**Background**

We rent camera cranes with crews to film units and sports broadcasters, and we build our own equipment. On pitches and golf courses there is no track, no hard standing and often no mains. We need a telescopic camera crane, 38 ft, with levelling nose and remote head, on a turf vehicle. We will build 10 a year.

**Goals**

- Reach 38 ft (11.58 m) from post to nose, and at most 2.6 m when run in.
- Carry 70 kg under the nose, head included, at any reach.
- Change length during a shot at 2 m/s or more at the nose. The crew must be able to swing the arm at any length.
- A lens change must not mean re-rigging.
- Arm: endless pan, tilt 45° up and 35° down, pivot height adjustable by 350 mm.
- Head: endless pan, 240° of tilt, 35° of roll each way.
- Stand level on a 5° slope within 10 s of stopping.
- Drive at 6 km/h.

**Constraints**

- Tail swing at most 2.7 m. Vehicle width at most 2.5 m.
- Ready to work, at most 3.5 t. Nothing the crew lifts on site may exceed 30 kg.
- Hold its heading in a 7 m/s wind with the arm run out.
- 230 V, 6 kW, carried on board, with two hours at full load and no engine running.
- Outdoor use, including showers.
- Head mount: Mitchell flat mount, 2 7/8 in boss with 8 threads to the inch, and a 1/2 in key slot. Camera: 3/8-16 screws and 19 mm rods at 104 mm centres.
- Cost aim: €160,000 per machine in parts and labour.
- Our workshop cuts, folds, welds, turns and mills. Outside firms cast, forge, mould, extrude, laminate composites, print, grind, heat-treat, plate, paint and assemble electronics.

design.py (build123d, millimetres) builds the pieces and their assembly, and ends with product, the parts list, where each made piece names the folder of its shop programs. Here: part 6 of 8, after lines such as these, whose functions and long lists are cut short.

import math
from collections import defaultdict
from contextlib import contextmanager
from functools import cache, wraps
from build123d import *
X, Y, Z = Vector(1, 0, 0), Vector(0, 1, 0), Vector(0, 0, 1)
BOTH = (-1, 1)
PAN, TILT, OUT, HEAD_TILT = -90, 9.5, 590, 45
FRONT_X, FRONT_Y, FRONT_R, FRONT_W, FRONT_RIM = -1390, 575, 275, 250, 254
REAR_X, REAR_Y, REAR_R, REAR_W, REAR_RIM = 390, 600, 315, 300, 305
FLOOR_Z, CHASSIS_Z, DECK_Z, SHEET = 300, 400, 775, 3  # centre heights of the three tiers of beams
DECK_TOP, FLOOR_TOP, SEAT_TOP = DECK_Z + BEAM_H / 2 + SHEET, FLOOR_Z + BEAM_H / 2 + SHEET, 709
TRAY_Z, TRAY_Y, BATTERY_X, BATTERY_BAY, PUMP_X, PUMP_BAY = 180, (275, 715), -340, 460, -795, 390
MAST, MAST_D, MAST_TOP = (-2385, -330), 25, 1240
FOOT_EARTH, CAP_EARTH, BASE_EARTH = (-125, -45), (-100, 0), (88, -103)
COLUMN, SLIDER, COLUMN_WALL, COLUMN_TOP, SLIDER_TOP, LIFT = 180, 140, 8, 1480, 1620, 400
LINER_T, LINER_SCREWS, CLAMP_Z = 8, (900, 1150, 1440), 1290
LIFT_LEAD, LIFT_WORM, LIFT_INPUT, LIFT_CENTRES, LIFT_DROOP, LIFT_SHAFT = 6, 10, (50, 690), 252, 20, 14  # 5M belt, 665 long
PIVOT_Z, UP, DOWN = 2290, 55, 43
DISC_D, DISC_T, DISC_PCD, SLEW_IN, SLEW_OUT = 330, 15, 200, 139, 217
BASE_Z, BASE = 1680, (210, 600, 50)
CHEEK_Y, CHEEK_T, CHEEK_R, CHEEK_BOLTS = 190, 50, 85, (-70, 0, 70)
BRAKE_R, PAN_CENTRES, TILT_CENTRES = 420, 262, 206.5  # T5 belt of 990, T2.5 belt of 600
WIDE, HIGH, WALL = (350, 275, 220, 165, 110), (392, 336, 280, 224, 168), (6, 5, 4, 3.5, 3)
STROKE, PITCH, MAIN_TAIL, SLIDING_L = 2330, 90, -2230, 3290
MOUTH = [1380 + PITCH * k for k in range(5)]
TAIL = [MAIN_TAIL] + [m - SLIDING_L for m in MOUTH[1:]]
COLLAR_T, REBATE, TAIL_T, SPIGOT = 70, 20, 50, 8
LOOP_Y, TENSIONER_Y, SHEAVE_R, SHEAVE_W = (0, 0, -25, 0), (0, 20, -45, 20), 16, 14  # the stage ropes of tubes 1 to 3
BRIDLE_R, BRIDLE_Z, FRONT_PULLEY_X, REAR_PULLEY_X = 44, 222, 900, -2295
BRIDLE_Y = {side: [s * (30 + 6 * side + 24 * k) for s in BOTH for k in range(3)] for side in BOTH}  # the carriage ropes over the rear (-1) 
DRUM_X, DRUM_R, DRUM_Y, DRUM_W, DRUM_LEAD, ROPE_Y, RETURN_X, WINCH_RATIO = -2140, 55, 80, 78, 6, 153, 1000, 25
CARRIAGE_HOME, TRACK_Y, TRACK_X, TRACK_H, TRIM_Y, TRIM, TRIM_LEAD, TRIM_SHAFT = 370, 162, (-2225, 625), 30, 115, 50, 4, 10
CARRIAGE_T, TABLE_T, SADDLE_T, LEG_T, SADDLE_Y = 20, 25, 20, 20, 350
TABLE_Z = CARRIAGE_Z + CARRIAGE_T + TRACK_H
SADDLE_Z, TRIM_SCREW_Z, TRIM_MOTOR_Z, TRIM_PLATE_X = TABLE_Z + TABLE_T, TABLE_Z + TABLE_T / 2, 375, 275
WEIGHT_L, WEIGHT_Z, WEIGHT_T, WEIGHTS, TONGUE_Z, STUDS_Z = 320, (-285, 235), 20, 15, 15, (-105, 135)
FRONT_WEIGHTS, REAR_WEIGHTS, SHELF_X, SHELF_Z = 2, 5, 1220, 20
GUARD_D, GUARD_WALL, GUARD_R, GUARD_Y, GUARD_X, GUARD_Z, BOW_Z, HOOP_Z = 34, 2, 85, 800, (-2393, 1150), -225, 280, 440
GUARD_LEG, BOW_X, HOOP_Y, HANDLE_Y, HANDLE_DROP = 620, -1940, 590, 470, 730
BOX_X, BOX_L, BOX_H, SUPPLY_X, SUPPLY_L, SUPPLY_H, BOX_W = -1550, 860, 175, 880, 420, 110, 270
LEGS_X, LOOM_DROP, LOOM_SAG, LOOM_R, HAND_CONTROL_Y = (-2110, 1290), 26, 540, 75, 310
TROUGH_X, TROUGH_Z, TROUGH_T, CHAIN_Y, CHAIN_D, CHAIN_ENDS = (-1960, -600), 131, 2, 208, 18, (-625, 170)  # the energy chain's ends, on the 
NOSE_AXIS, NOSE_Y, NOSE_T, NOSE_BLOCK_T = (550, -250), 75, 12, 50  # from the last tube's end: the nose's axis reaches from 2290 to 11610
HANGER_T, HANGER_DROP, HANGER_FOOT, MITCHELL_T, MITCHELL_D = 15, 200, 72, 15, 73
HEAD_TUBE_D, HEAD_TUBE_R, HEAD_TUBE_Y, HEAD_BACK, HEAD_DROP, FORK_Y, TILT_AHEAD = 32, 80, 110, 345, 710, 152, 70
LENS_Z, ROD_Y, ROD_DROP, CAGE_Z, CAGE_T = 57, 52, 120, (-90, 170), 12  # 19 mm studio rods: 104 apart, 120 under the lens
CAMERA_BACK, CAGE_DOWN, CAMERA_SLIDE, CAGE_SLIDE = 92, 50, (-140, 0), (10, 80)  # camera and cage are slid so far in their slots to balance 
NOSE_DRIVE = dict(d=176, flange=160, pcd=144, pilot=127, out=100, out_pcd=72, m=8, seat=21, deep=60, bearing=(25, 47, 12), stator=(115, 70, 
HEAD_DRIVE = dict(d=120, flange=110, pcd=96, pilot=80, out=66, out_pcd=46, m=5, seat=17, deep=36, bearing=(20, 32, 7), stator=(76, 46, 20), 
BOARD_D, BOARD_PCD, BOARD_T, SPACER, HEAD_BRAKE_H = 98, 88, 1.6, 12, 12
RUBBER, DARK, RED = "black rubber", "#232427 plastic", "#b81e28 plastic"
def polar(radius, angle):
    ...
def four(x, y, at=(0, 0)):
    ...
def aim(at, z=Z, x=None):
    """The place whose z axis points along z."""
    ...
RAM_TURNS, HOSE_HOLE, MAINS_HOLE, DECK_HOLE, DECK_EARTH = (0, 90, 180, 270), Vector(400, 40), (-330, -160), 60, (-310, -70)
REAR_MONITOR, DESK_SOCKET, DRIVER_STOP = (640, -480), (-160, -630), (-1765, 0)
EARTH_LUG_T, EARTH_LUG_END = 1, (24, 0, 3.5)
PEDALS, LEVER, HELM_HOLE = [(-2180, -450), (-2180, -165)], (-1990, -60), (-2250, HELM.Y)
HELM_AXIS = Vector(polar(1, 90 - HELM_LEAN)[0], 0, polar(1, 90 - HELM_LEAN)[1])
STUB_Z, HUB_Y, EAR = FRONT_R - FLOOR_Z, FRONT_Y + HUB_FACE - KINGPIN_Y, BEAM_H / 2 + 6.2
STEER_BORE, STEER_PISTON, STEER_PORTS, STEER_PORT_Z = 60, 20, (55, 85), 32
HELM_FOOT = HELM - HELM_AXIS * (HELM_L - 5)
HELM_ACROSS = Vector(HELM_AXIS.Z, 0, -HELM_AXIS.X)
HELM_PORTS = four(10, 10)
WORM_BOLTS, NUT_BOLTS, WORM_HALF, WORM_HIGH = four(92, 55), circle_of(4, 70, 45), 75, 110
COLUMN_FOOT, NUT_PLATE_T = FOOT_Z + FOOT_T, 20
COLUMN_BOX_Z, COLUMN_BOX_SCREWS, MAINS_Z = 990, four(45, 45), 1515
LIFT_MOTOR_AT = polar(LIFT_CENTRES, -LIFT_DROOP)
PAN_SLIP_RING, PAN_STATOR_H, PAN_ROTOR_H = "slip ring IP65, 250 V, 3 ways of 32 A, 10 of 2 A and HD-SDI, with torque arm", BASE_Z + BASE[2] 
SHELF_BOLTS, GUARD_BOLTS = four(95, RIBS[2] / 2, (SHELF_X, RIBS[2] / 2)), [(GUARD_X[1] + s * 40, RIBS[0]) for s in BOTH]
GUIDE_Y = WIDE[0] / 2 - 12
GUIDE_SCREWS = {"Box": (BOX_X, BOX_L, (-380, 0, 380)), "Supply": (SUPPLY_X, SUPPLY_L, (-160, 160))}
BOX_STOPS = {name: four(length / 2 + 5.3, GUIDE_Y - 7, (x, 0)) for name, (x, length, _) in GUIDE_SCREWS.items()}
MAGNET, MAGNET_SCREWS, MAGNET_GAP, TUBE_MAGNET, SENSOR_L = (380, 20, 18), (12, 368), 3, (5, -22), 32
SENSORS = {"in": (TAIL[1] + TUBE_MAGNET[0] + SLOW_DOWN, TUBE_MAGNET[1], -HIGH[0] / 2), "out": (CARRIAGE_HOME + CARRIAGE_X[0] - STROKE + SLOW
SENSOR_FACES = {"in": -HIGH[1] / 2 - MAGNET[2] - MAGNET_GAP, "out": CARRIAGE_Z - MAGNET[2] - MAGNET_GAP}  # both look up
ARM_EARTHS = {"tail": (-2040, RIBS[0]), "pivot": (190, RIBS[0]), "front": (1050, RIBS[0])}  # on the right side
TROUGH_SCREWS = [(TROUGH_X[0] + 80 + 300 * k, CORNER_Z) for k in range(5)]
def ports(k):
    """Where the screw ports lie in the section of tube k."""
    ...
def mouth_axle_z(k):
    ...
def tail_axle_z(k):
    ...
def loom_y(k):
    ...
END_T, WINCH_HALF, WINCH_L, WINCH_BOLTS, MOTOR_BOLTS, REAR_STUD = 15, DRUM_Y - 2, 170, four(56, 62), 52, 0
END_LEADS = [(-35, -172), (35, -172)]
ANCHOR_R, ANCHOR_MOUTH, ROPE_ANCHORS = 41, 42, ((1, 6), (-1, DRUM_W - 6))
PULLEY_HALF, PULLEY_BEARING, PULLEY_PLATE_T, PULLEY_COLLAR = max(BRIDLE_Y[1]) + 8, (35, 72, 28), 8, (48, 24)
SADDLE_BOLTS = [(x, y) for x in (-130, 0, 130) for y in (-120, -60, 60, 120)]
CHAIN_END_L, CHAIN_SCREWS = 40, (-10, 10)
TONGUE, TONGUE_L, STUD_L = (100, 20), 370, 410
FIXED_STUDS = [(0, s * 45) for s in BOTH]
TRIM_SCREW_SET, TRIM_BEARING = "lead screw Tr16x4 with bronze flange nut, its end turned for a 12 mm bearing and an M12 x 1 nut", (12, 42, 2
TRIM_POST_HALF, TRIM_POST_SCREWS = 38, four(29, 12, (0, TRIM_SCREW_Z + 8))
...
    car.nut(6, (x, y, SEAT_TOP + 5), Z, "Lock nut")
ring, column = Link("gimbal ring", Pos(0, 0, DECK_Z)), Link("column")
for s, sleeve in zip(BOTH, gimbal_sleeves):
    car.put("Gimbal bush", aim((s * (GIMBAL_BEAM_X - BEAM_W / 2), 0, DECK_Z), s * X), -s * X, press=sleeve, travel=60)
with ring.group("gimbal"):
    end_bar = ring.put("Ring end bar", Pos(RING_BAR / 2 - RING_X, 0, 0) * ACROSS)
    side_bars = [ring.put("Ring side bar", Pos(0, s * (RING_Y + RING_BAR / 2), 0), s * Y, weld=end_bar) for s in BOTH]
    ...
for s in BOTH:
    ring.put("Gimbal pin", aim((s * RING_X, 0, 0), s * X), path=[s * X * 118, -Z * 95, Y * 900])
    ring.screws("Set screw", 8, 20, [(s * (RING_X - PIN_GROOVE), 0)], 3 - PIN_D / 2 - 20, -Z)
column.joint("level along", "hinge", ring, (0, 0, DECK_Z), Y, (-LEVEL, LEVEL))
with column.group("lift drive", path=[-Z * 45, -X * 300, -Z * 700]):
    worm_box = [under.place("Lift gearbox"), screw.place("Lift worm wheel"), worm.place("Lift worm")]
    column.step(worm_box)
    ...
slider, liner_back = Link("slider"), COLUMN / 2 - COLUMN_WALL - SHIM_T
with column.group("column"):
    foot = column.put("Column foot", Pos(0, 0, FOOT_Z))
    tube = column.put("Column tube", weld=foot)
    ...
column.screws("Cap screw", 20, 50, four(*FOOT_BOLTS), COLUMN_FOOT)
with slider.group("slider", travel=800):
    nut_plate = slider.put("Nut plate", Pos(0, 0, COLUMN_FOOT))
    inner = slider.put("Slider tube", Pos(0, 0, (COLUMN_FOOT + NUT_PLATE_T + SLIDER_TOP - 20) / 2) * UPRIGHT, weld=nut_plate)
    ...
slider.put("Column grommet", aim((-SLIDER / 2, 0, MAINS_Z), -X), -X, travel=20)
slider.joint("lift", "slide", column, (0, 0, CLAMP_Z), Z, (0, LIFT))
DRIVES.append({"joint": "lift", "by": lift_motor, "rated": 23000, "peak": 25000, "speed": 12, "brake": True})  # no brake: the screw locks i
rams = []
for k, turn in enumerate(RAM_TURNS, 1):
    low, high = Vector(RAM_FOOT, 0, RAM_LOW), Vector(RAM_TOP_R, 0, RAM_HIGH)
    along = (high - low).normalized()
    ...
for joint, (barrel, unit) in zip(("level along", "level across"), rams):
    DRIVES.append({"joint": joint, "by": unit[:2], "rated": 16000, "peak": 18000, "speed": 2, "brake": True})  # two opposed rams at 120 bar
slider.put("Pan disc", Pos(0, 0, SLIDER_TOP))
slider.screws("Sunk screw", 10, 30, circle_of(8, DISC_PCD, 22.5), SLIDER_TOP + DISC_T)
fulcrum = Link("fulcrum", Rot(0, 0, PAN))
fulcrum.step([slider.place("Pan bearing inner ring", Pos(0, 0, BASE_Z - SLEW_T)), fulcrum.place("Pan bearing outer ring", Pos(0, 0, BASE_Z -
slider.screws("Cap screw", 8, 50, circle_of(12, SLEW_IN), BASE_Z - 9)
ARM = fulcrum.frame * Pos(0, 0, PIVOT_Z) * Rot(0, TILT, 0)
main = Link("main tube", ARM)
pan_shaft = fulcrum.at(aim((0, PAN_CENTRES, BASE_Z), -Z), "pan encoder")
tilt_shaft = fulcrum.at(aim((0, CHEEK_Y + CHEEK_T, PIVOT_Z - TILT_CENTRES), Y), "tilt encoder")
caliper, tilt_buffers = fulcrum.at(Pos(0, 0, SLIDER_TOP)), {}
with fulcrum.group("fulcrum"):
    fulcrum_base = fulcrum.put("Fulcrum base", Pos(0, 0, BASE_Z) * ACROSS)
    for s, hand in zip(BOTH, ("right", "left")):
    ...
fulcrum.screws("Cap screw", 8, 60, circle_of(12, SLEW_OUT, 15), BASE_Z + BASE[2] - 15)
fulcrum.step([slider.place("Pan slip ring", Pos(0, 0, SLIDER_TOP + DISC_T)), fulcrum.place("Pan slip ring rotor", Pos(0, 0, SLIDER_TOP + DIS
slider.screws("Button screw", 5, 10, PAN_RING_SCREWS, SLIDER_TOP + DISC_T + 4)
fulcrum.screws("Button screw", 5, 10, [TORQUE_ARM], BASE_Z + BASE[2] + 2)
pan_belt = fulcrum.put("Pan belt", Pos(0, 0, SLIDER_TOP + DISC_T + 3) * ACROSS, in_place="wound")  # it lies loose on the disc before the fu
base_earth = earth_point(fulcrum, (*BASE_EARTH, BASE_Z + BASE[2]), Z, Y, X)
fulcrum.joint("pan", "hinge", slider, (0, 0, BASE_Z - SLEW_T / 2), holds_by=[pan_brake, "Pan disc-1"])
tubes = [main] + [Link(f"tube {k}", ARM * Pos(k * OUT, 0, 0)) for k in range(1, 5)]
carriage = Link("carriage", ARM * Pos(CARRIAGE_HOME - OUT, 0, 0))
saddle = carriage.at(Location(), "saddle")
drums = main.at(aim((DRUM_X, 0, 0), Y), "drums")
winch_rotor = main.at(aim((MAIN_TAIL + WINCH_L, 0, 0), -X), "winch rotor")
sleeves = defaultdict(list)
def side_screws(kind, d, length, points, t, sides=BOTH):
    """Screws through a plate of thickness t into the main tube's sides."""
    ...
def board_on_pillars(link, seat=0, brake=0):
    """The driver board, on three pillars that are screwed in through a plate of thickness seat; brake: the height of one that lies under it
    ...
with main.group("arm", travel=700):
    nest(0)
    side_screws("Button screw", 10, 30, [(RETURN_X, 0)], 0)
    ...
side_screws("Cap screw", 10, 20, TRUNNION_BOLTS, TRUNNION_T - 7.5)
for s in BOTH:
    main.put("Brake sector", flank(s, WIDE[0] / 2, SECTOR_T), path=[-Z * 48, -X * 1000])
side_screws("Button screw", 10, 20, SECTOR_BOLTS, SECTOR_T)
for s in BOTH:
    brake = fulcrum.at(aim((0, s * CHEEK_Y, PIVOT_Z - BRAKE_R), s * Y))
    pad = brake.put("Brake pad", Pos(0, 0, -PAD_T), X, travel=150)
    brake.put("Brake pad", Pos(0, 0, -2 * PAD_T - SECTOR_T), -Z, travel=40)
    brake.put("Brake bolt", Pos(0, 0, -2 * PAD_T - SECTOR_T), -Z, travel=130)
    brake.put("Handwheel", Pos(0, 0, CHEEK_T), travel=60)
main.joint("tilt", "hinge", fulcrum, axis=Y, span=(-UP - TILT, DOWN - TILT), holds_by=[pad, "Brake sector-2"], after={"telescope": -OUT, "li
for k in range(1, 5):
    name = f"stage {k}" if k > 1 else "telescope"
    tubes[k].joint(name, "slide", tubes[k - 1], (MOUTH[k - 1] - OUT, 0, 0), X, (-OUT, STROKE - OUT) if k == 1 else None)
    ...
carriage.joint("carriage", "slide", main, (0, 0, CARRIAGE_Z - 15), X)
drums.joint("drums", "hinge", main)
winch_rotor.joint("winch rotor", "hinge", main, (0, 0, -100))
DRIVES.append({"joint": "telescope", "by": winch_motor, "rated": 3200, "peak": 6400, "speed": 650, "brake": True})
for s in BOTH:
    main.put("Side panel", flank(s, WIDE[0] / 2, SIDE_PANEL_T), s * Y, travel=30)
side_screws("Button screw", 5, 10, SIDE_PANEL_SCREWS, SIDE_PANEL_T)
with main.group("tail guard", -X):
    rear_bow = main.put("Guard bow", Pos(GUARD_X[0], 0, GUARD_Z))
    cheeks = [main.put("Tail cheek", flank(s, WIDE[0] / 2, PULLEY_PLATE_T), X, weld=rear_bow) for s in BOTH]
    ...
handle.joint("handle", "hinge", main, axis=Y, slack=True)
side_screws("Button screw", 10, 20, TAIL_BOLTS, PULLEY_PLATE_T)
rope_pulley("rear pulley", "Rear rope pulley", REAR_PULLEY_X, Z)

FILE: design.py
for s in BOTH:
    main.put("Side bar", aim((GUARD_X[0] + GUARD_LEG + 1, s * GUARD_Y, GUARD_Z), X), s * Y)
couplings = [main.at(aim((x, s * GUARD_Y, GUARD_Z), X)) for s in BOTH for x in (GUARD_X[0] + GUARD_LEG, GUARD_X[1] - GUARD_LEG)]
for sleeve in couplings:
    sleeve.put("Bar coupling", travel=SIDE_BAR_L + 100)
with main.group("front guard", path=[X * 70, -Z * 500]):
    front_bow = main.put("Guard bow", Pos(GUARD_X[1], 0, GUARD_Z) * Rot(0, 0, 180))
    for s in BOTH:
        main.put("Guard bracket", Pos(GUARD_X[1], 0, 0) * flank(s, WIDE[0] / 2, PULLEY_PLATE_T), weld=front_bow)
side_screws("Button screw", 10, 20, GUARD_BOLTS, PULLEY_PLATE_T)
for sleeve in couplings:
    sleeve.screws("Cap screw", 10, 20, [(0, -GUARD_D / 2 - 20, s * 32) for s in BOTH], way=-Y)
control = handle.at(Pos(0, HAND_CONTROL_Y, -HANDLE_DROP) * ACROSS)
control.put("Hand control", travel=60)
control.put("Thumb screw", aim((0, GUARD_D / 2 + 14, 0), Y), Y, travel=20)
arm_earths = {name: earth_point(main, (x, -WIDE[0] / 2, z), -Y, -Z)[0] for name, (x, z) in ARM_EARTHS.items()}
guard_earths = {name: earth_point(main, (x, -WIDE[0] / 2 - PULLEY_PLATE_T, z), -Y, X * math.copysign(1, -x))[0] for name, (x, z) in GUARD_EARTHS.items()}
with main.group("chain trough", Y, travel=80):
    main.put("Chain trough", ACROSS)
    main.put("Chain end", Pos(CHAIN_ENDS[0], CHAIN_Y, TROUGH_Z))
    main.screws("Button screw", 4, 10, [(CHAIN_ENDS[0], CHAIN_Y + y) for y in CHAIN_SCREWS], TROUGH_Z - TROUGH_T, -Z)
side_screws("Button screw", 5, 10, TROUGH_SCREWS, TROUGH_T, [1])
for x in LEGS_X:
    for s in BOTH:
        main.screws("Set screw", 12, 40, [(x, s * GUIDE_Y, -HIGH[0] / 2 - 22)], way=-Z)
        main.put("Resting leg", Pos(x, s * GUIDE_Y, -HIGH[0] / 2), -Z, travel=40)

# saddle and trim drive
with saddle.group("saddle", travel=700):
    top = saddle.put("Saddle top", Pos(0, 0, SADDLE_Z))
    for s in BOTH:
        leg = saddle.put("Saddle leg", flank(s, SADDLE_Y - LEG_T, LEG_T), -Z, weld=top)
        saddle.put("Tongue", Pos(0, s * SADDLE_Y, TONGUE_Z - TONGUE[1] / 2) * Rot(0, 0, 90 - 90 * s), s * Y, weld=leg)
saddle.screws("Cap screw", 12, 40, SADDLE_BOLTS, SADDLE_Z + SADDLE_T)
plate = carriage.at(Pos(TRIM_PLATE_X, 0, 0) * ENDWISE)
with plate.group("trim motor", travel=60):
    plate.put("Trim motor plate")
    trim_motor = [Link("carriage", trim_rotor.frame).place("Trim motor"), trim_rotor.place("Trim motor shaft")]
    plate.step(trim_motor, -Z)
    plate.screws("Button screw", 6, 18, TRIM_MOTOR_SCREWS, 8)
    board_on_pillars(plate.at(Pos(*TRIM_BOARD_AT, 0) * Rot(0, 180, 0)))
    carriage.put("Trim floor", way=-Z)
    plate.screws("Button screw", 3, 10, TRIM_FLOOR_SCREWS, -TRIM_FLOOR_T, -Z)
    carriage.put("Grommet", Pos(*TRIM_GROMMET, TRIM_FLOOR_Z - TRIM_FLOOR_T), -Z, travel=20)
plate.screws("Cap screw", 6, 20, TRIM_POST_SCREWS, 8)
trim_pulleys = [belt_pulley(trim_screw, "Trim big pulley", TRIM_PLATE_X + 16, TRIM_SHAFT), belt_pulley(trim_rotor, "Trim small pulley", 16, TRIM_SHAFT)]
trim_belt = plate.put("Trim belt", Pos(0, TRIM_SCREW_Z, 18.5) * ACROSS, in_place="wound")
cover = carriage.at(Pos(TRIM_COVER_X, 0, 0) * ACROSS)
with cover.group("trim cover"):
    bell = cover.put("Trim cover")
    for s, y in zip(BOTH, TRIM_COVER_ENDS):
        cover.put("Trim cover end", flank(s, abs(y), TRIM_COVER_T), s * Y, weld=bell)
cover.screws("Button screw", 3, 6, [(y, 0) for y in TRIM_COVER_SCREWS] + TRIM_END_SCREWS, TRIM_COVER_Z[1] + TRIM_COVER_T)
for s in BOTH:
    cover.screws("Button screw", 3, 6, [(s * (TRIM_COVER_Y + TRIM_COVER_T), 0, 360)], way=s * X)
saddle.joint("trim", "slide", carriage, (0, 0, TABLE_Z - 15), X, (-TRIM, TRIM))
stop("trim", -TRIM, "Trim block-1", rope_bar)
stop("trim", TRIM, trim_set[1], trim_post)
trim_screw.joint("trim screw", "hinge", carriage, (0, 0, TRIM_PLATE_X - TRIM_BEARING[2] / 2))
trim_rotor.joint("trim rotor", "hinge", carriage, (0, 0, -60))
couple("trim screw", "trim", trim_set, ratio=-360 / TRIM_LEAD, unit=True)
couple("trim rotor", "trim screw", trim_pulleys[::-1], belt=trim_belt)

DRIVES.append({"joint": "trim", "by": trim_motor, "rated": 8800, "peak": 12000, "speed": 8, "brake": True})  # no brake: the screw locks itself

# electronics box and head supply
boxes = {}
for name, (x, length, screws) in GUIDE_SCREWS.items():
    box = boxes[name] = main.at(Pos(x, 0, -HIGH[0] / 2) * ACROSS)
    with box.group(f"{name.lower()} case", -Z, travel=300):
        shell = box.put("Electronics box" if name == "Box" else "Supply box")
        ends = {s: box.at(sideways(s * (length / 2 - 4) + BOX_T / 2)) for s in BOTH}
        for s, end in ends.items():
            panel = "Supply panel" if name == "Supply" else "Fan panel" if s > 0 else "Vent panel"
            end.put("Edge seal", way=Y, glue=end.put(panel, way=Y, weld=shell))
            for at in [(y, SUPPLY_LEADS_Z) for y in SUPPLY_LANES] if name == "Supply" else BOX_LEADS if s > 0 else [(y, FRONT_LEADS_Z) for y, _ in BOX_LEADS]:
                end.put("Grommet", Pos(*at, 0), Z * -s, travel=20)
            for y in FAN_Y if panel == "Fan panel" else ():
                end.put("Fan", Pos(y, FAN_Z, BOX_T), Y)
                end.screws("Button screw", 4, 10, [(y + a, FAN_Z + b) for a, b in FAN_SCREWS], 0, -Z)
            outside = end.at(aim((0, VENT_Z[panel], BOX_T * (s < 0)), -s * Z, -s * X))
            outside.put(f"{name} cowl")
            outside.screws("Button screw", 4, 10, [(y, 0) for y in COWL_SCREWS], -BOX_T, -Z)
        bottom = BOX_T / 2 - (SUPPLY_H if name == "Supply" else BOX_H)
        box.screws("Button screw", 5, 10, [EARTH_STUDS[name]], bottom - BOX_T, -Z)  # the earth stud, on bare metal
        box.nut(5, (*EARTH_STUDS[name], bottom), Z, "Lock nut", 20)
        if name == "Supply":
            box.put("Head supply", Pos(0, 0, BOX_T / 2 - SUPPLY_H))
            box.screws("Button screw", 5, 10, SUPPLY_SCREWS, -BOX_T / 2 - SUPPLY_H, -Z)
            continue
        gyro = box.at(Pos(*INCLINOMETER_AT, BOX_FLOOR))  # it gives the arm's tilt against gravity, by which the nose is levelled
        gyro.put("Gyro unit")
        gyro.screws("Cap screw", 4, 16, GYRO_SCREWS, 4)
        for at in GYRO_SCREWS:
            gyro.nut(4, (*at, -BOX_T), -Z, "Lock nut")
        for unit, (at, holes) in BOX_UNITS.items():
            box.put(unit, Pos(*at, BOX_FLOOR))
            box.screws("Button screw", 5, 10, [(at[0] + a, at[1] + b) for a, b in holes], BOX_FLOOR - BOX_T, -Z)
        for board, (at, size) in BOX_BOARDS.items():
            seat = box.at(Pos(*at, BOX_FLOOR))
            seat.step([seat.place("Board spacer", Pos(a, b, 0)) for a, b in board_holes(size)])
            seat.screws("Button screw", 3, 6, board_holes(size), -BOX_T, -Z)
            seat.put(board, Pos(0, 0, SPACER))
            seat.screws("Button screw", 3, 6, board_holes(size), SPACER + BOARD_T)
        for part, (y, z, _) in PANEL.items():
            panel_mount(box.at(aim((BOX_SIDE + 1, y, z), X)), part, BOX_T)
        for part, (y, z) in [("Fuse holder", at) for at in FUSES] + [("Mains inlet", INLET), ("Main breaker", BREAKER)]:
            panel_mount(box.at(aim((-BOX_SIDE - 1, y, z), -X)), part, BOX_T, 16 if part == "Fuse holder" else 22)
for name, (x, length, screws) in GUIDE_SCREWS.items():
    for s in BOTH:
        main.put(f"{name} guide", Pos(x, s * GUIDE_Y, -HIGH[0] / 2) * Rot(0, 0, 90 - 90 * s), path=[s * Y * 60, -Z * 300])
        main.screws("Cap screw", 6, 20, [(x + dx, s * GUIDE_Y) for dx in screws], -HIGH[0] / 2 - GUIDE_T, -Z, 300)
    main.screws("Cap screw", 6, 20, BOX_STOPS[name], -HIGH[0] / 2, -Z, 300)  # their heads keep the box from sliding when the arm tilts

# ---------------------------------------------------------------- nose and head
def servo_joint(name, kind, case, out, mount):
    """A geared servo joint in the frame of its output face; mount() puts the plate that is held between reducer and housing. Gives the motor's two parts."""
    size = NOSE_DRIVE if kind == "Nose" else HEAD_DRIVE
    start, web, stator_z, shield_z, _ = levels(size)
    rotor, width = Link(f"{name} rotor", case.frame), size["bearing"][2]
    housing = case.put(f"{kind} housing")
    front = bearing(f"{kind} bearing", rotor, case, Pos(0, 0, web + 1), Z, housing)
    coils = case.put(f"{kind} stator", Pos(0, 0, stator_z), glue=housing)
    with rotor.group(f"{name} rotor"):
        shaft = rotor.put(f"{kind} rotor shaft")
        magnets = rotor.put(f"{kind} rotor", Pos(0, 0, stator_z + 1), glue=shaft)
        rear = bearing(f"{kind} bearing", rotor, case, Pos(0, 0, shield_z + SHIELD_T - 2 - width), Z, None, shaft)
    JOINS.append([front[0], shaft, "press"])
    shield = case.at(Pos(0, 0, shield_z))
    shield.put(f"{kind} bearing shield", press=rear[1])
    sensor = "Nose brake" if kind == "Nose" else "Head encoder"
    unit = [shield.place(sensor, Pos(0, 0, SHIELD_T)), rotor.place(f"{sensor} hub", Pos(0, 0, shield_z + SHIELD_T + 1))]
    case.step(unit)
    JOINS.append([unit[1], shaft, "glue"])
    shield.screws("Button screw", 3, 10, sensor_bolts(size), SHIELD_T + 2)
    if kind == "Nose":
        shield.screws("Cap screw", 5, 20, shield_bolts(size), SHIELD_T)
    else:
        board_on_pillars(shield, SHIELD_T, HEAD_BRAKE_H)
    mount()
    generator = rotor.put(f"{kind} wave generator", way=-Z, press=shaft)
    rotor.put(f"{kind} circlip", Pos(0, 0, size["seat"] + 6), in_place="opened")
    gear = [case.place(f"{kind} reducer"), out.place(f"{kind} flexspline")]
    case.step(gear, -Z)
    case.screws("Cap screw", size["m"], 30 if kind == "Head" else 35, flange_bolts(size), 3.5 + size["m"], -Z)
    if kind == "Head":
        wire_tube = out.put("Wire tube", way=-Z, glue=gear[1])
        lid = case.at(Pos(0, 0, size["end"]))
        lid.put("Joint cover")
        lid.screws("Button screw", 3, 10, rear_bolts(size), COVER_T)
        slip_ring = [lid.place("Slip ring", Pos(0, 0, COVER_T)), out.place("Slip ring rotor", Pos(0, 0, size["end"] + COVER_T + SLIP_RING_Z - 6))]
        lid.step(slip_ring)
        JOINS.append([slip_ring[1], wire_tube, "press"])
        lid.screws("Button screw", 3, 6, SLIP_RING_SCREWS, COVER_T + 3)
        lid.put("Cover gland", Pos(0, COVER_HOLE, COVER_T), travel=20)
    else:
        case.put("Twin gland", aim((size["d"] / 2, 0, shield_z + GLAND_UP), X), X, travel=20)
    rotor.joint(rotor.body, "hinge", case, (0, 0, stator_z))
    couple(rotor.body, name, [generator, gear[1]], ratio=-size["ratio"], unit=True)
    return [coils, magnets]


nose = tubes[4].at(Pos(MOUTH[4], 0, 0))
level = Link("nose", nose.frame * Pos(NOSE_AXIS[0], 0, NOSE_AXIS[1]) * Rot(0, -TILT, 0))
nose_face = nose.at(ENDWISE)
nose_face.put("Nose block")
nose_face.screws("Cap screw", 8, 35, ports(4), NOSE_BLOCK_T - REBATE - 12)
nose.put("Loom hook", Pos(5, loom_y(4), -NOSE_BLOCK_H - 22), -Z, travel=20)
drum = nose.at(Pos(NOSE_AXIS[0], -HANGER_Y, NOSE_AXIS[1]) * Rot(0, -120, 0) * aim((0, 0, 0), Y))
nose_out = level.at(aim((0, -HANGER_Y, 0), Y))
with nose.group("nose", X):
    nose_motor = servo_joint("nose", "Nose", drum, nose_out, lambda: nose.put("Nose drive plate", flank(-1, NOSE_Y, NOSE_T), -Y))
    nose.put("Nose idler plate", flank(1, NOSE_Y, NOSE_T), Y)
    cap = drum.at(Pos(0, 0, NOSE_DRIVE["end"] + NOSE_T))
    nose_cap = cap.put("Nose cap")
    cap.screws("Cap screw", 8, 35, rear_bolts(NOSE_DRIVE), 6)
    nose_box = nose.at(Pos(NOSE_BOX[0], 0, NOSE_BOX[1]) * Rot(0, NOSE_BOX_LEAN, 0))
    with nose_box.group("nose driver"):
        nose_box.put("Nose gasket", Pos(0, 0, 3), glue=nose_box.put("Nose tray", ACROSS))
        board_on_pillars(nose_box.at(ACROSS), 3)
        with nose_box.group("nose lid"):
            hat = nose_box.put("Nose lid")
            for s in BOTH:
                nose_box.put("Nose lid side", flank(s, LID_HALF, LID_T), s * Y, weld=hat)
            for x, y in NOSE_PLUGS:
                panel_mount(nose_box.at(Pos(x, y, LID_TOP)), "Nose socket", LID_T)
            panel_mount(nose_box.at(aim(LID_SOCKET, -X)), "Loom socket", LID_T)
            panel_mount(nose_box.at(aim(MOTOR_SOCKET, X)), "Loom socket", LID_T)
        nose_box.screws("Button screw", 3, 10, NOSE_LID_SCREWS, LID_FOOT + LID_T, travel=200)
    for s in BOTH:
        nose_box.screws("Button screw", 3, 16, [(x, s * (NOSE_Y + NOSE_T), z) for x, z in NOSE_BOX_SCREWS], way=s * Y)
    level.put("Drive hanger", flank(-1, HANGER_Y, HANGER_T), -Y)
    nose_out.screws("Cap screw", 8, 35, output_bolts(NOSE_DRIVE), -HANGER_T, -Z)
    idler = level.at(flank(1, HANGER_Y, HANGER_T))
    with idler.group("idler hanger", -Z):
        bearing("Hanger bearing", nose, idler, Pos(0, 0, HANGER_T - HANGER_BEARING[2]), Z, idler.put("Idler hanger"), nose_cap)
    level.put("Mitchell plate", Pos(0, 0, -HANGER_DROP - MITCHELL_T), -Z)
    level.screws("Cap screw", 8, 35, four(HANGER_FOOT, HANGER_Y + HANGER_T / 2), -HANGER_DROP - MITCHELL_T, -Z)
for s in BOTH:
    nose.screws("Button screw", 8, 25, [(x, s * (NOSE_Y + NOSE_T), z) for x, z in NOSE_BOLTS], way=s * Y)
level.joint("nose", "hinge", nose, axis=Y, span=(-190, 65))  # level under the nose at any tilt, and over it down to a tilt of 19 degrees
DRIVES.append({"joint": "nose", "by": nose_motor, "rated": 480, "peak": 840, "speed": 20, "brake": True})

yoke, fork = Link("head yoke", level.frame), Link("head fork", level.frame * Pos(0, 0, -HEAD_DROP))
tilt_axis = fork.at(Pos(TILT_AHEAD, 0, 0))
tilt_hub = tilt_axis.at(Rot(0, HEAD_TILT, 0), "camera cage")
cage = tilt_hub.at(Pos(0, 0, -CAGE_DOWN))
camera = cage.at(Pos(-CAMERA_BACK, 0, 0))
pan_joint = yoke.at(aim((0, 0, PAN_FACE), -Z))
roll_joint = yoke.at(aim((-FORK_BACK, 0, -HEAD_DROP), -X, Z))
tilt_joint = tilt_axis.at(aim((0, -FORK_Y, 0), -Y))
roll_out, tilt_out = fork.at(aim((-FORK_BACK, 0, 0), -X)), tilt_hub.at(aim((0, -FORK_Y, 0), -Y))


def yoke_end(name, joint, output):
    """A head joint on its yoke plate, with the two clamps for the tubes."""
    motor = servo_joint(name, "Head", joint, output, lambda: joint.put("Yoke plate", Pos(0, 0, HEAD_DRIVE["seat"]), -Z))
    for s in BOTH:
        joint.put("Tube clamp", Pos(0, s * HEAD_TUBE_Y, levels(HEAD_DRIVE)[0]) * Rot(0, 0, 90 + 90 * s))
    joint.screws("Cap screw", 5, 20, YOKE_BOLTS, HEAD_DRIVE["seat"], -Z)
    return motor


def thumb_screws(joint):
    for s in BOTH:
        joint.put("Thumb screw", aim((0, s * (HEAD_TUBE_Y + HEAD_TUBE_D / 2 + 14), TUBE_OFF), s * Y), s * Y, travel=20)


with level.group("head", path=[-Z * 45, X * 400]):
    pan_motor = yoke_end("head pan", pan_joint, Link(level.body, pan_joint.frame))
    base = level.at(Pos(0, 0, -HANGER_DROP - MITCHELL_T))
    with base.group("Mitchell base"):
        boss = base.put("Mitchell base")
        base.put("Locating pin", Pos(*MITCHELL_KEY, -ADAPTER_T), press=boss)
    base.screws("Cap screw", 5, 20, output_bolts(HEAD_DRIVE), 0)
    for s in BOTH:
        yoke.put("Head tube", Pos(0, s * HEAD_TUBE_Y, 0), -X)
    thumb_screws(pan_joint)
    with yoke.group("roll joint", -Z, travel=150):
        roll_motor = yoke_end("head roll", roll_joint, roll_out)
        fork.put("Fork beam", Pos(-FORK_BACK, 0, 0) * ENDWISE, X)
        roll_out.screws("Cap screw", 5, 25, output_bolts(HEAD_DRIVE), 6 - FORK_BEAM_T, -Z)
    thumb_screws(roll_joint)
    for s in BOTH:
        for at in TUBE_STOPS:
            yoke.screws("Button screw", 6, 40, [at + Y * s * (HEAD_TUBE_Y + HEAD_TUBE_D / 2)], way=s * Y)
            yoke.nut(6, at + Y * s * (HEAD_TUBE_Y - HEAD_TUBE_D / 2), -s * Y, "Lock nut", 15)
    with fork.group("tilt joint", -Y):
        tilt_motor = servo_joint("head tilt", "Head", tilt_joint, tilt_out, lambda: tilt_axis.put("Fork arm", flank(-1, FORK_ARM_Y, MOUNT_T), Y))
        hub = tilt_hub.at(sideways(CAGE_IN - CAGE_T))
        hub.put("Tilt hub", way=-Z)
        hub.screws("Cap screw", 5, 20, output_bolts(HEAD_DRIVE), 5.5, -Z)
        side = cage.at(sideways(CAGE_IN))
        with cage.group("cage", Y):
            side.put("Cage side")
            for name, z in (("Camera platform", CAGE_Z[0] - CAGE_T), ("Cage top", CAGE_Z[1])):
                cage.put(name, Pos(0, 0, z), Y)
                side.screws("Button screw", 6, 25, [(x, z + CAGE_T / 2) for x in CAGE_BOLTS], CAGE_T)
        hub.step([hub.place("Washer M8", aim((x, z, -CAGE_T), -Z)) for x, z in four(*HUB_BOLTS)], -Z, travel=30)
        hub.screws("Cap screw", 8, 25, four(*HUB_BOLTS), -CAGE_T - WASHERS[8][2], -Z)
    fork.screws("Cap screw", 8, 35, [(FORK_BEAM_T / 2 - FORK_BACK, -FORK_ARM_Y - MOUNT_T, z) for z in FORK_BOLTS], way=-Y)
    cage.step([cage.place("Cage post", Pos(x, y, CAGE_Z[0])) for x, y in CAGE_POSTS], Y)
    cage.screws("Button screw", 8, 25, CAGE_POSTS, CAGE_Z[1] + CAGE_T)
    cage.screws("Button screw", 8, 25, CAGE_POSTS, CAGE_Z[0] - CAGE_T, -Z)
    cage.put("Gyro unit", Pos(*GYRO_AT, CAGE_Z[1] + CAGE_T), travel=50)
    cage.screws("Button screw", 4, 10, [(GYRO_AT[0] + x, GYRO_AT[1] + y) for x, y in GYRO_SCREWS], CAGE_Z[1] + CAGE_T + 4)
    with camera.group("camera", X, travel=400):
        camera.put("Bridge plate", Pos(0, 0, CAGE_Z[0]))
        camera.put("Camera")
        lens = camera.at(Pos(LENS_FRONT, 0, LENS_Z) * ENDWISE)
        lens.put("Snorkel lens")
        lens.screws("Cap screw", 4, 16, LENS_BOLTS, 6, travel=700)
        camera.step([camera.place("Lens rod", aim((-110, s * ROD_Y, ROD_Z), X)) for s in BOTH], X)
        camera.put("Lens support", Pos(SUPPORT_X, 0, ROD_Z) * ENDWISE, X, travel=35)
        for x, s in ((0, -1), (0, 1), (SUPPORT_X + 7.5, -1)):
            camera.put("Thumb screw", aim((x, s * (ROD_Y + 9.5 + 14), ROD_Z), s * Y), s * Y, travel=20)
    camera.step([camera.place("Washer M10", aim((x, y, CAGE_Z[0] - CAGE_T), -Z)) for x, y in CAMERA_BOLTS], -Z, travel=30)
    camera.screws("Cap screw", 10, 90, CAMERA_BOLTS, CAGE_Z[0] - CAGE_T - WASHERS[10][2], -Z)
    roof = cage.at(Pos(0, 0, CAGE_Z[1] + CAGE_T))
    roof.put("Rod block", travel=40)
    roof.screws("Button screw", 6, 40, TOP_BLOCK_BOLTS, 2 * TOP_ROD_Z)
    roof.step([roof.place("Top rod", aim((TOP_RODS_X, y, TOP_ROD_Z), X)) for y in TOP_RODS_Y], X)
    roof.screws("Set screw", 6, 10, [(0, y) for y in TOP_RODS_Y], TOP_ROD_Z + 7.5 + 10)
    riders = {}
    for name, x, way, travel in (("Video link", TOP_RODS_X + 65, -X, 85), ("Focus unit", TOP_RODS_X + 325, X, 190), ("Range finder", TOP_RODS_X + 445, X, 50)):
        riders[name] = roof.at(Pos(x, sum(TOP_RODS_Y) / 2, TOP_ROD_Z))
        riders[name].put(name, path=[way * travel, Y * 300])
        roof.put("Thumb screw", aim((x, TOP_RODS_Y[1] + 7.5 + 14, TOP_ROD_Z), Y), Y, travel=20)
level.put("Castle nut", Pos(0, 0, -HANGER_DROP), travel=45)
yoke.joint("head pan", "hinge", level, (0, 0, PAN_FACE - 11))
fork.joint("head roll", "hinge", yoke, (-FORK_BACK - 11, 0, 0), X, (-45, 45))
tilt_hub.joint("head tilt", "hinge", fork, (0, -FORK_Y - 11, 0), Y, (-135 - HEAD_TILT, 135 - HEAD_TILT))
for joint, motor in (("head pan", pan_motor), ("head roll", roll_motor), ("head tilt", tilt_motor)):
    DRIVES.append({"joint": joint, "by": motor, "rated": 40, "peak": 80, "speed": 130, "brake": True})

# ---------------------------------------------------------------- weights, last of all
for s in BOTH:
    stack = saddle.at(aim((0, s * SADDLE_Y, 0), s * Y, -s * X))
    stack.screws("Stud", 16, STUD_L, [(0, z) for z in STUDS_Z], STUD_L - LEG_T)
    for k in range(WEIGHTS):
        stack.put("Counterweight", Pos(0, 0, k * WEIGHT_T), travel=STUD_L - k * WEIGHT_T)
    for depth in (WEIGHTS * WEIGHT_T, STUD_L - LEG_T - 32):
        stack.step([stack.place("Star knob", Pos(0, z, depth)) for z in STUDS_Z], travel=130)
main.put("Weight shelf", Pos(SHELF_X, 0, 0) * flank(-1, WIDE[0] / 2, 15), -Y)
side_screws("Sunk screw", 10, 30, SHELF_BOLTS, 15, [-1])
front_shelf, rear_shelf = main.at(Pos(SHELF_X, 0, SHELF_Z) * sideways(-WIDE[0] / 2 - 15)), main.at(aim((MAIN_TAIL - END_T, 0, -45), -X, -Y))
# As drawn the weights balance a head of 38 kg. The head moves four times as far as the carriage, so 70 kg takes five more plates on the tongues, in place of the outer knobs,
# with two more on the tail, none in front and the trim 20 mm back.
for shelf, name, count, t, length in ((front_shelf, "Fixed weight", FRONT_WEIGHTS, 15, 90), (rear_shelf, "Tail weight", REAR_WEIGHTS, END_T, 180)):
    shelf.screws("Stud", 16, length, FIXED_STUDS, length - t)
    for k in range(count):
        shelf.put(name, Pos(0, 0, k * WEIGHT_T), travel=length + 200)
    shelf.step([shelf.place("Star knob", Pos(x, y, count * WEIGHT_T)) for x, y in FIXED_STUDS], travel=100)

# ================================================================ ropes
ROPE, STAGE_ROPE, EARTH, ORANGE, LIVE = "stainless steel", "#b9bcc0 plastic", "#8fb82a plastic", "#e0671f plastic", "#b81e28 plastic"


def leaves(sleeve):
    return sleeve.via((0, 0, 0), Z)


def enters(sleeve):
    return sleeve.via((0, 0, 0), -Z)


for s, inward, outward in zip(BOTH, *(sleeves["tail 1", "Winch terminal", side] for side in BOTH)):
    y, spool = s * ROPE_Y, Link("drums", ARM)
    off = s * (DRUM_Y + ROPE_ANCHORS[0][1] + 7.25 * DRUM_LEAD)  # where the upper rope leaves the helix; the lower one leaves it half a turn further inboard
    cable(5, spool.via((DRUM_X, off - s * DRUM_LEAD / 2, -DRUM_R), X), enters(inward), finish=ROPE)
    cable(5, spool.via((DRUM_X, off, DRUM_R), X), tubes[1].via((TAIL[1] - TAIL_T / 2, y, DRUM_R), X), *main.half_turn(RETURN_X, y, 0, DRUM_R, X), enters(outward), finish=ROPE)

for side, x in ((-1, REAR_PULLEY_X), (1, FRONT_PULLEY_X)):
    for y, start, end in zip(BRIDLE_Y[side], *(sleeves[key, "Rope terminal", side] for key in ("tail 1", "carriage"))):
        cable(4, leaves(start), *main.half_turn(x, y, BRIDLE_Z, -BRIDLE_R, side * X), enters(end), finish=ROPE)
for k in (1, 2, 3):  # heat-set HMPE rope of 19 kN, which bears sheaves of eight diameters; the first loop pulls 3.2 kN a rope
    for side, x, z in ((1, MOUTH[k] + (COLLAR_T - REBATE) / 2, mouth_axle_z(k)), (-1, TAIL[k] - TAIL_T / 2, tail_axle_z(k))):
        for up, start, end in zip(BOTH, *(sleeves[key, "Rope socket", side] for key in (f"collar {k - 1}", f"tail {k + 1}"))):
            cable(4, leaves(start), *tubes[k].half_turn(x, LOOP_Y[k], up * z, up * SHEAVE_R, side * X), enters(end), finish=STAGE_ROPE)

# ================================================================ hoses and cables of the vehicle
BAY_Y, LOW_Z, HIGH_Z, HOSE_R = sum(TRAY_Y) / 2, 200, 680, 60
INVERTER_Y, INVERTER_TOP, PACK_TOP = BAY_Y - 180, TRAY_Z + SHEET + 230, TRAY_Z + SHEET + 300


def to_inverter(x, y, z=250):
    """The last corners of a cable that comes along the vehicle at y and z."""
    return (PUMP_X + x, y, z), (PUMP_X + x, INVERTER_Y, z)


def to_pack(x, y, z):
    """The same for one that ends on the hydraulic pack's valve block."""
    return (PUMP_X + x, y, z), (PUMP_X + x, 165 - BAY_Y, z)


def from_helm(port, z):
    """The first corners of a hose from this port of the steering unit, through the floor down to z."""
    across, y = port
    at, hole = HELM_FOOT + HELM_ACROSS * across + Y * y, Vector(HELM_HOLE) + Vector(across, y)
    return at + HELM_AXIS * 2, at - HELM_AXIS * 60, hole + Z * 480, hole + Z * z


for port, y, lane in zip(HELM_PORTS[2:], STEER_PORTS, (32, 62)):  # left and right, over the axle to the ram
    cable(10, *car.run(HOSE_R, *from_helm(port, 238), (-2000, lane, 238), (-1780, lane, 238), (-1600, lane, 395), (FRONT_X - 60, lane, 395)), *assist.run(HOSE_R, (-70, y, 145), (0, y, 145), (0, y, STEER_PORT_Z)))
for port, x, lane in zip(HELM_PORTS[:2], (0, 15), (-54, -40)):  # pressure and return
    cable(10, *car.run(HOSE_R, *from_helm(port, 188), (-1800, lane, 188), (-1050, lane, 188), *to_pack(x, lane, 215)))
x, y = PEDALS[0]
for s in BOTH:  # the brake lines, each with a slack bow for the steering's lock
    cable(5, *car.run(16, (x + 6 * s, y, FLOOR_TOP), (x + 6 * s, y, 222), (-2000, s * 300, 222), (FRONT_X - 160, s * 300, 222), (FRONT_X - 160, s * 300, 260)),
          car.via((FRONT_X - 125, s * 355, 335), X / 2 + s * Y), *knuckles[s].run(16, (-85, -s * 40, STUB_Z), (-85, s * 42, STUB_Z)))
car.lead(5, (*DRIVER_STOP, SEAT_TOP - 40), (*DRIVER_STOP, 370), (-1200, 0, 370), (-1050, 0, 280), *to_inverter(-110, 0, 280))
x, y = DESK_SOCKET
car.lead(4, (x + 5, y, DECK_TOP - 30), (x + 5, y, HIGH_Z + 25), (x + 5, -212, HIGH_Z + 25), (x + 5, -212, 560), (REAR_MONITOR[0] - 5.5, -212, 560), (REAR_MONITOR[0] - 5.5, REAR_MONITOR[1], HIGH_Z + 25), (REAR_MONITOR[0] - 5.5, REAR_MONITOR[1], DECK_TOP + 70))
car.lead(4, (x - 5, y, DECK_TOP - 30), (x - 5, y, HIGH_Z + 25), (-420, -210, HIGH_Z + 25), (-420, -210, LOW_Z - 22), (-1800, -210, LOW_Z - 22), (MAST[0] + 5.5, MAST[1], LOW_Z - 22), (MAST[0] + 5.5, MAST[1], MAST_TOP))
cable(6, *car.run(20, (x, y + 5, DECK_TOP - 30), (x, y + 5, HIGH_Z + 35), (MAINS_HOLE[0] + 9, -330, HIGH_Z + 35), *[(MAINS_HOLE[0] + 9, MAINS_HOLE[1] + 14, z) for z in (HIGH_Z + 35, DECK_TOP + 60)]),
      *column.run(20, (-230, -135, COLUMN_BOX_Z - 10), (-80, -135, COLUMN_BOX_Z - 10)))
for k, at in enumerate([*PEDALS, LEVER, MAST]):
    car.lead(6, (*at, MAST_TOP if at == MAST else FLOOR_TOP), (*at, LOW_Z), (-1800, 15 * k, LOW_Z), (-1050, 15 * k, LOW_Z), *to_inverter(-140 + 15 * k, 15 * k))
for k, x in enumerate((-2860, -2740)):
    y = 18 + 7 * k
    car.lead(6, (x, 45, 1027), (x, 85, 1027), (x + 30, y, 945), (-2632, y, 945), (-2632, y, LOW_Z), (-1800, 60 + y, LOW_Z), (-1050, 60 + y, LOW_Z), *to_inverter(-80 + 15 * k, 60 + y))
car.lead(6, (*REAR_MONITOR, DECK_TOP + 70), (*REAR_MONITOR, HIGH_Z), (REAR_MONITOR[0], -170, 520), (-400, -170, 520), (-550, -170, 250), *to_inverter(140, -170))
for s in BOTH:
    for pole, finish in zip(BOTH, (LIVE, RUBBER)):
        x, y, z, post = BATTERY_X + pole * 120, s * (BAY_Y - 140), TRAY_Z + SHEET + 420, PUMP_X + 63 * pole + 21 * s + 21
        car.lead(14, (x, y, z), (x, y, z + 55), (x + 40, s * 150, z + 20 + 10 * pole), (post, s * 150, z + 20 + 10 * pole), (post, BAY_Y - 140, z), (post, BAY_Y - 140, INVERTER_TOP), finish=finish)
car.lead(22, *to_inverter(100, 165, 300)[::-1], (60, 165, 300), (220, 165, 510), (REAR_X + 175, 165, 530), (REAR_X + 175, 165, REAR_R + 125))
car.lead(14, *to_inverter(-20, 165 - BAY_Y, 300))
for k, ((barrel, _), turn, lane) in enumerate(zip(rams, RAM_TURNS, (-195, 195, -40, -175))):
    for s in BOTH:
        hole, x, y, z = (HOSE_HOLE - X * 8 * s).rotate(Axis.Z, turn), PUMP_X - 5 + 15 * s, -BAY_Y - 150 + 40 * k, HIGH_Z + 7 * s - 4 * k
        across = [(hole.X, lane, z)] if k != 2 else []
        cable(12, barrel.via((-16, 38, 155 + 12 * s), -X), *car.run(38, hole + Z * (DECK_TOP + 20), hole + Z * z, *across, (x, lane, z), (x, y, z), (x, y, PACK_TOP)))
x, y = MAINS_HOLE[0] - 13, MAINS_HOLE[1] - 7
car.lead(8, (-670, -220, DECK_TOP + 100), (-600, -220, DECK_TOP + 100), (-540, -220, DECK_TOP + 45), (x, y, DECK_TOP + 45), (x, y, 345), *to_inverter(-50, y, 345))  # the generator's lead to the charger
box_side = column.run(32, (-230, -135, COLUMN_BOX_Z + 15), (-80, -135, COLUMN_BOX_Z + 15))
cable(10, *car.run(32, *to_inverter(20, MAINS_HOLE[1] - 12, 300)[::-1], (MAINS_HOLE[0], MAINS_HOLE[1] - 12, 300), (MAINS_HOLE[0], MAINS_HOLE[1] - 12, DECK_TOP + 60)), *box_side)
box_side = column.run(32, (-230, -115, COLUMN_BOX_Z), (-80, -115, COLUMN_BOX_Z))
cable(8, *car.run(32, (PUMP_X + 80, 165 - BAY_Y, 280), (PUMP_X + 80, MAINS_HOLE[1], 280), (MAINS_HOLE[0] + 15, MAINS_HOLE[1], 280), (MAINS_HOLE[0] + 15, MAINS_HOLE[1], DECK_TOP + 60)), *box_side)
x, z = LIFT_INPUT[0] + LIFT_MOTOR_AT[0], LIFT_INPUT[1] + LIFT_MOTOR_AT[1]
column.lead(8, (-80, -115, COLUMN_BOX_Z - 20), (-130, -115, COLUMN_BOX_Z - 20), (-130, 0, COLUMN_BOX_Z - 50), (-130, 0, z), (-130, -160, z), (x, -160, z), (x, WORM_HALF - 200, z))

# ================================================================ cables of the arm
box = boxes["Box"]
UNDER, BOARD_TOP, BOX_END = -HIGH[0] / 2, BOX_FLOOR + SPACER + BOARD_T, BOX_L / 2


CONTROL, SAFETY = ({name: (at[0] + x, at[1] + y) for name, (x, y) in plugs.items()} for (at, _), plugs in zip(BOX_BOARDS.values(), (CONTROLLER_PLUGS, SAFETY_PLUGS)))


def jumper(link, d, a, b, top=0, high=19):
    """A short lead from one plug to another, on boards whose faces are at top."""
    link.lead(d, (*a, top), (*a, top + high), (*b, top + high), (*b, top))


def to_controller(plug, lane):
    """From the front panel's hole at lane, over the transformer, down onto the controller board."""
    x, y = CONTROL[plug]
    return box.run(18, (lane, -BOX_END - 20, FRONT_LEADS_Z), (lane, 40, FRONT_LEADS_Z), (x, y, FRONT_LEADS_Z), (x, y, BOARD_TOP))


def from_controller(plug, lane, radius=18):
    """From the controller board out of the rear panel's hole at lane."""
    x, y = CONTROL[plug]
    return box.run(radius, (x, y, BOARD_TOP), (x, y, -125), (x, 300, -150), (lane, 385, -150), (lane, BOX_END + 15, -150))


def up_the_column(tied, down, up, x, z):
    """Tied to the column as high as its clamps, then in a slack loop that the lift draws out, and through the grommet at z to the slip ring at x."""
    tied, down, up = Vector(tied), Vector(down), Vector(up)
    arch, bight, low = (down - tied) / 2, (up - down) / 2, Z * (CLAMP_Z - LIFT / 2)
    return [column.via(tied + Z * CLAMP_Z, Z), column.via(tied + arch + Z * (CLAMP_Z + arch.length), arch), column.via(down + Z * CLAMP_Z, -Z), slider.via(down + bight + low - Z * bight.length, bight),
            *slider.run(45, up + low, up + Z * z, (up.X + 30, 0, z), (x, 0, z), (x, 0, SLIDER_TOP + DISC_T))]


inlet_x, inlet_z, ring_top, tight = BOX_X - INLET[0], UNDER + INLET[1], BASE_Z + BASE[2] + PAN_ROTOR_H, UNDER - 9
x, y = MAINS_HOLE[0] - 8, MAINS_HOLE[1] + 10
cable(14, *car.run(45, *to_inverter(60, y, 320)[::-1], (x, y, 320), (x, y, DECK_TOP + 75)), car.via((x + 52, y + 8, DECK_TOP + 128), X + Y / 6),  # a slack bow, for the levelling
      *column.run(45, (-160, -102, 905), (-102, -102, 905), (-102, -102, 1000)), *up_the_column((-102, -102), (-130, -200), (-215, -110), 4, MAINS_Z - 4))
bow_z = UNDER - 110  # between the cheeks each lead hangs in a slack bow, which the tilt draws out
cable(14, *fulcrum.run(45, (0, -8, ring_top), (0, -8, ring_top + 20)), main.via((190, -45, bow_z), Z),
      *main.run(45, (-60, -75, tight), (-900, -75, tight), (-1050, -215, inlet_z), (inlet_x, -215, inlet_z), (inlet_x, -BOX_SIDE - 25, inlet_z)))
z = PIVOT_Z - TILT_CENTRES - 17
for plug, lane, x, y, start in (("pan", 40, 132, 76, [(0, PAN_CENTRES, BASE_Z + 38), (0, PAN_CENTRES, BASE_Z + 75), (110, PAN_CENTRES, BASE_Z + 75)]),
                                ("tilt", 50, 139, 84, [(0, CHEEK_Y + CHEEK_T + 3, z), (0, PAN_CENTRES + 4, z), (70, PAN_CENTRES + 4, z - 40)])):  # round the cheek and under the buffer bracket's nose
    cable(5, *fulcrum.run(16, *start, (x, PAN_CENTRES, BASE_Z + 42), (x, y, BASE_Z + 42), (x, y, BASE_Z + 80)),
          main.via((280, y, bow_z), Z), *main.run(16, (-60, y, tight), (-800, y, tight), (-900, lane, tight), (-950, lane, tight)), *to_controller(plug, lane))


def from_lug(lug):
    return lug.via(EARTH_LUG_END, X)


def to_lug(lug):
    return lug.via(EARTH_LUG_END, -X)


# Protective bonds of 6 mm2: from the inverter's earth to deck, column and slider, and through the slip ring's earth way to fulcrum, main tube and both guards
x, y = MAINS_HOLE[0] + 12, MAINS_HOLE[1] - 14
cable(5, *car.run(16, *to_inverter(45, y, 335)[::-1], (x, y, 335), (x, y, DECK_TOP + 26), (x, y - 36, DECK_TOP + 26), (-385, y - 36, DECK_TOP + 8), *[(a, DECK_EARTH[1], DECK_TOP + EARTH_LUG_END[2]) for a in (-385, -350)]),
      to_lug(deck_earth[0]), finish=EARTH)
cable(5, from_lug(deck_earth[1]), car.via((-262, -68, DECK_TOP + 32), Z), column.via((-222, -58, DECK_TOP + 85), X), column.via((-180, -47, COLUMN_FOOT + 34), -Z), to_lug(foot_earth[0]), finish=EARTH)
rise, top = up_the_column((-96, -70), (-158, -172), (-200, -85), 0, MAINS_Z)[:5], SLIDER_TOP - 20 - EARTH_LUG_END[2]
cable(5, from_lug(foot_earth[1]), column.via((FOOT_EARTH[0], -86, COLUMN_FOOT + 22), Z), column.via((-96, -70, 1000), Z), *rise, slider.via((-200, -85, MAINS_Z - 60), Z),
      *slider.run(16, (-150, -65, MAINS_Z + 10), *[(CAP_EARTH[0], -48, z) for z in (MAINS_Z + 10, top)], (CAP_EARTH[0], -30, top)), to_lug(cap_earth[0]), finish=EARTH)
cable(5, *fulcrum.run(16, (16, 0, ring_top), (16, 0, ring_top + 18), (BASE_EARTH[0], 10, ring_top + 18), *[(BASE_EARTH[0], y, BASE_Z + BASE[2] + EARTH_LUG_END[2]) for y in (-15, -40)]), to_lug(base_earth[0]), finish=EARTH)
cable(5, from_lug(base_earth[1]), fulcrum.via((135, BASE_EARTH[1], BASE_Z + 80), Z), main.via((-65, -110, UNDER - 70), Z),
      *main.run(16, (0, -140, tight), (ARM_EARTHS["pivot"][0] - 30, -140, tight), *[(ARM_EARTHS["pivot"][0], -WIDE[0] / 2 - EARTH_LUG_END[2], z) for z in (tight - 8, UNDER + 20)]), to_lug(arm_earths["pivot"]), finish=EARTH)
for name, (x, z) in GUARD_EARTHS.items():
    start, way = ARM_EARTHS[name][0], math.copysign(1, x)
    cable(5, from_lug(arm_earths[name]), main.via((start + way * 30, -WIDE[0] / 2 - PULLEY_PLATE_T - 5, z), way * X), to_lug(guard_earths[name]), finish=EARTH)
box.lead(4, (-BOX_SIDE + 29, INLET[0] - 6, INLET[1]), (EARTH_STUDS["Box"][0] - 12, INLET[0] - 6, INLET[1]), (EARTH_STUDS["Box"][0] - 12, INLET[0] - 6, BOX_FLOOR + 25), (*EARTH_STUDS["Box"], BOX_FLOOR + 8), finish=EARTH)
boxes["Supply"].lead(4, (-60, -130, -70), (-60, EARTH_STUDS["Supply"][1], -70), (*EARTH_STUDS["Supply"], -70), (*EARTH_STUDS["Supply"], 9 - SUPPLY_H), finish=EARTH)
cable(8, column.via((-66, -110, COLUMN_BOX_Z + 35), Z), *up_the_column((-66, -110), (-112, -210), (-232, -112), -9, MAINS_Z + 8))  # bus, stop loop
cable(8, *fulcrum.run(26, (0, 12, ring_top), (0, 12, ring_top + 20)), main.via((200, -70, bow_z), Z), *main.run(26, (-60, -90, tight), (-900, -90, tight)), *to_controller("bus", -90))
jumper(box, 4, CONTROL["bus"], SAFETY["vehicle"], BOARD_TOP, 36)
UNIT_TOPS = {"Servo amplifier": 85, "Contactor": 100, "Rectifier": 110, "Control supply": 36}
FUSE_BACK, WIRING_Z = 39 - BOX_SIDE, -36


def terminal(unit, x, y):
    """A terminal on top of a unit, from its middle."""
    return Vector(BOX_UNITS[unit][0]) + Vector(x, y, BOX_FLOOR + UNIT_TOPS[unit])


def down_to(at):
    return (at.X, at.Y, WIRING_Z), at


def from_fuse(k, end):
    """From one end of a fuse, up to the height of the wiring."""
    y, z = FUSES[k]
    return (FUSE_BACK, y + 3.5 * end, z), (FUSE_BACK + 24, y + 3.5 * end, z), (FUSE_BACK + 24 + 8 * k, y + 3.5 * end, WIRING_Z)


y, z = BREAKER
box.lead(8, (29 - BOX_SIDE, *INLET), (FUSE_BACK + 28, *INLET), (FUSE_BACK + 28, y + 5, z), (FUSE_BACK, y + 5, z))
box.lead(8, (FUSE_BACK, y - 4, z), (-20, y - 4, z), (20, 150, WIRING_Z), *down_to(terminal("Contactor", -15, 28)))
box.lead(4, (FUSE_BACK, y, z - 6), (FUSE_BACK + 24, y, z - 6), *from_fuse(3, -1)[1::-1])
box.lead(8, *down_to(terminal("Contactor", 0, -28))[::-1], (60, -215, WIRING_Z), (50, -245, BOX_FLOOR + 130))
box.lead(10, (22, -190, -100), (22, -60, -100), (35, -30, -100), finish=LIVE)  # both secondaries
FUSED = {(0, -1): terminal("Rectifier", -22, 42), (0, 1): terminal("Servo amplifier", 0, 85), (1, -1): terminal("Rectifier", 0, 42), (1, 1): terminal("Rectifier", 20, 42), (2, -1): terminal("Contactor", -16, -28),
         (3, 1): terminal("Control supply", -35, 0), (4, -1): terminal("Control supply", -10, 0), (4, 1): Vector(*SAFETY["supply"], BOARD_TOP)}
for (k, end), at in FUSED.items():
    box.lead(6 if k < 2 else 4, *from_fuse(k, end), *down_to(at), finish=LIVE)
box.lead(8, (35, -5, -120), (5, -5, -120))  # the 90 V return
box.lead(4, terminal("Control supply", 42, 0), (-8, 57, -118), (*SAFETY["supply"], -118), (*SAFETY["supply"], BOARD_TOP))  # the 24 V return
box.lead(3, (*INCLINOMETER_AT, BOX_FLOOR + 34), (*INCLINOMETER_AT, -98), (*CONTROL["inclinometer"], -98), (*CONTROL["inclinometer"], BOARD_TOP))
box.lead(4, (97.5, -130, -120), (113, -130, -120), (113, 60, -150), (*SAFETY["coil"], -140), (*SAFETY["coil"], BOARD_TOP))
jumper(box, 4, SAFETY["controller"], CONTROL["supply"], BOARD_TOP, 30)
jumper(box, 3, SAFETY["hand"], CONTROL["hand"], BOARD_TOP, 25)  # the hand control's stop loop runs on to its own plug
box.lead(5, (CONTROL["amplifier"][0], 25, -130), (*CONTROL["amplifier"], -130), (*CONTROL["amplifier"], BOARD_TOP))
box.lead(3, *down_to(Vector(*CONTROL["bus"], BOARD_TOP))[::-1], *down_to(terminal("Rectifier", 3, -40)))
for (y, z, _), depth, end in zip(PANEL.values(), (40, 40, 24), (SAFETY["stop"], SAFETY["start"], CONTROL["display"])):
    box.lead(4, (BOX_SIDE + 1 - depth, y, z), (end[0], y, z), (*end, z - 10), (*end, BOARD_TOP))
for x, end in zip(FAN_Y, (SAFETY["right fan"], SAFETY["left fan"])):
    box.lead(3, (x, BOX_END - 30, FAN_Z), (x, 365, FAN_Z), (end[0] - 20, 300, -130), (*end, -130), (*end, BOARD_TOP))
x, y, _ = SENSORS["in"]
box.lead(4, (y, BOX_X - x, SENSOR_FACES["in"] - SENSOR_L - UNDER), (y, BOX_X - x, -46), (*CONTROL["limits"], -90), (*CONTROL["limits"], BOARD_TOP))
(left, low), back = END_LEADS[1], MAIN_TAIL - END_T - 55
cable(14, *box.run(45, (-25, 25, -110), (-25, 250, -110), (0, 370, -150), (0, BOX_END + 15, -150)),
      *main.run(45, (BOX_X - BOX_END - 40, 0, UNDER - 150), (back, -left, UNDER - 150), (back, -left, low), (-2000, -left, low), (-2000, -left, -48)))
cable(6, *from_controller("limits", 45), *main.run(20, (BOX_X - BOX_END - 40, 45, UNDER - 150), (back, left, UNDER - 150), (back, left, low), (-2030, left, low), (-2030, 76, -80), (-2030, 76, 100), (-2060, 0, 100), (DRUM_X + 35, 0, 100)))
x, y, _ = SENSORS["out"]
main.lead(4, (x, y, SENSOR_FACES["out"] - SENSOR_L), (x, y, 155), (x - 120, -12, 100), (DRUM_X + 35, -12, 100))
jumper(box, 3, CONTROL["limits"], SAFETY["zones"], BOARD_TOP, 21)
jumper(box, 3, CONTROL["amplifier"], SAFETY["speed"], BOARD_TOP, 21)
COIL_R, COIL_PITCH, COIL_TURNS, COIL_TOP, COIL_Y = 22, 8, 28, -330, HANDLE_Y - 45
coil = [handle.via((COIL_R * s, COIL_Y - COIL_R * c, COIL_TOP - COIL_PITCH * k / 4), (c, s, -COIL_PITCH / (2 * math.pi * COIL_R))) for k in range(4 * COIL_TURNS + 1) for c, s in [polar(1, 90 * k)]]
x, y, z = GUARD_X[0], HAND_CONTROL_Y + 80, 47 - HANDLE_DROP  # the hand control's lead stays between the saddle's legs as far as the rear bar, and its coil hangs beside the handle's leg

cable(6, *from_controller("hand", 90), *main.run(20, (BOX_X - BOX_END - 30, 90, UNDER - 150), (x + 90, 90, UNDER - 150), (x, 220, GUARD_Z - 40), (x, 300, GUARD_Z - 22)),
      *handle.run(20, (-25, COIL_Y - COIL_R, -130), (-25, COIL_Y - COIL_R, COIL_TOP + 25)), *coil, *handle.run(20, (25, COIL_Y - COIL_R, COIL_TOP - COIL_PITCH * COIL_TURNS - 25), (25, COIL_Y - COIL_R, z + 85), (0, y + 35, z), (0, y, z)))

TRIM_BOARD_X, ON_TRIM = TRIM_PLATE_X - SPACER - BOARD_T, {name: (TRIM_BOARD_AT[0] - x, TRIM_BOARD_AT[1] + y) for name, (x, y) in DRIVER_PLUGS.items()}
(x, far), y, low, high = CHAIN_ENDS, CHAIN_Y, TROUGH_Z + CHAIN_D / 2, deck_z + CHAIN_D / 2
bight = main.half_turn(x - 75 - OUT / 2, y, (low + high) / 2, (low - high) / 2, -X)
cable(CHAIN_D, main.via((x - CHAIN_END_L / 2, y, low), -X), *bight, carriage.via((far - CHAIN_END_L / 2, y, high), X), finish=DARK)  # the energy chain with the trim drive's cable in it, without its links
cable(8, *box.run(26, (90, -60, BOX_FLOOR + 110), (90, -60, FRONT_LEADS_Z), (90, -BOX_END - 20, FRONT_LEADS_Z)),
      *main.run(26, (-1050, 90, UNDER - 24), (x + 70, 90, UNDER - 24), (x + 70, y, UNDER - 24), (x + 70, y, low), (x - CHAIN_END_L / 2, y, low)))
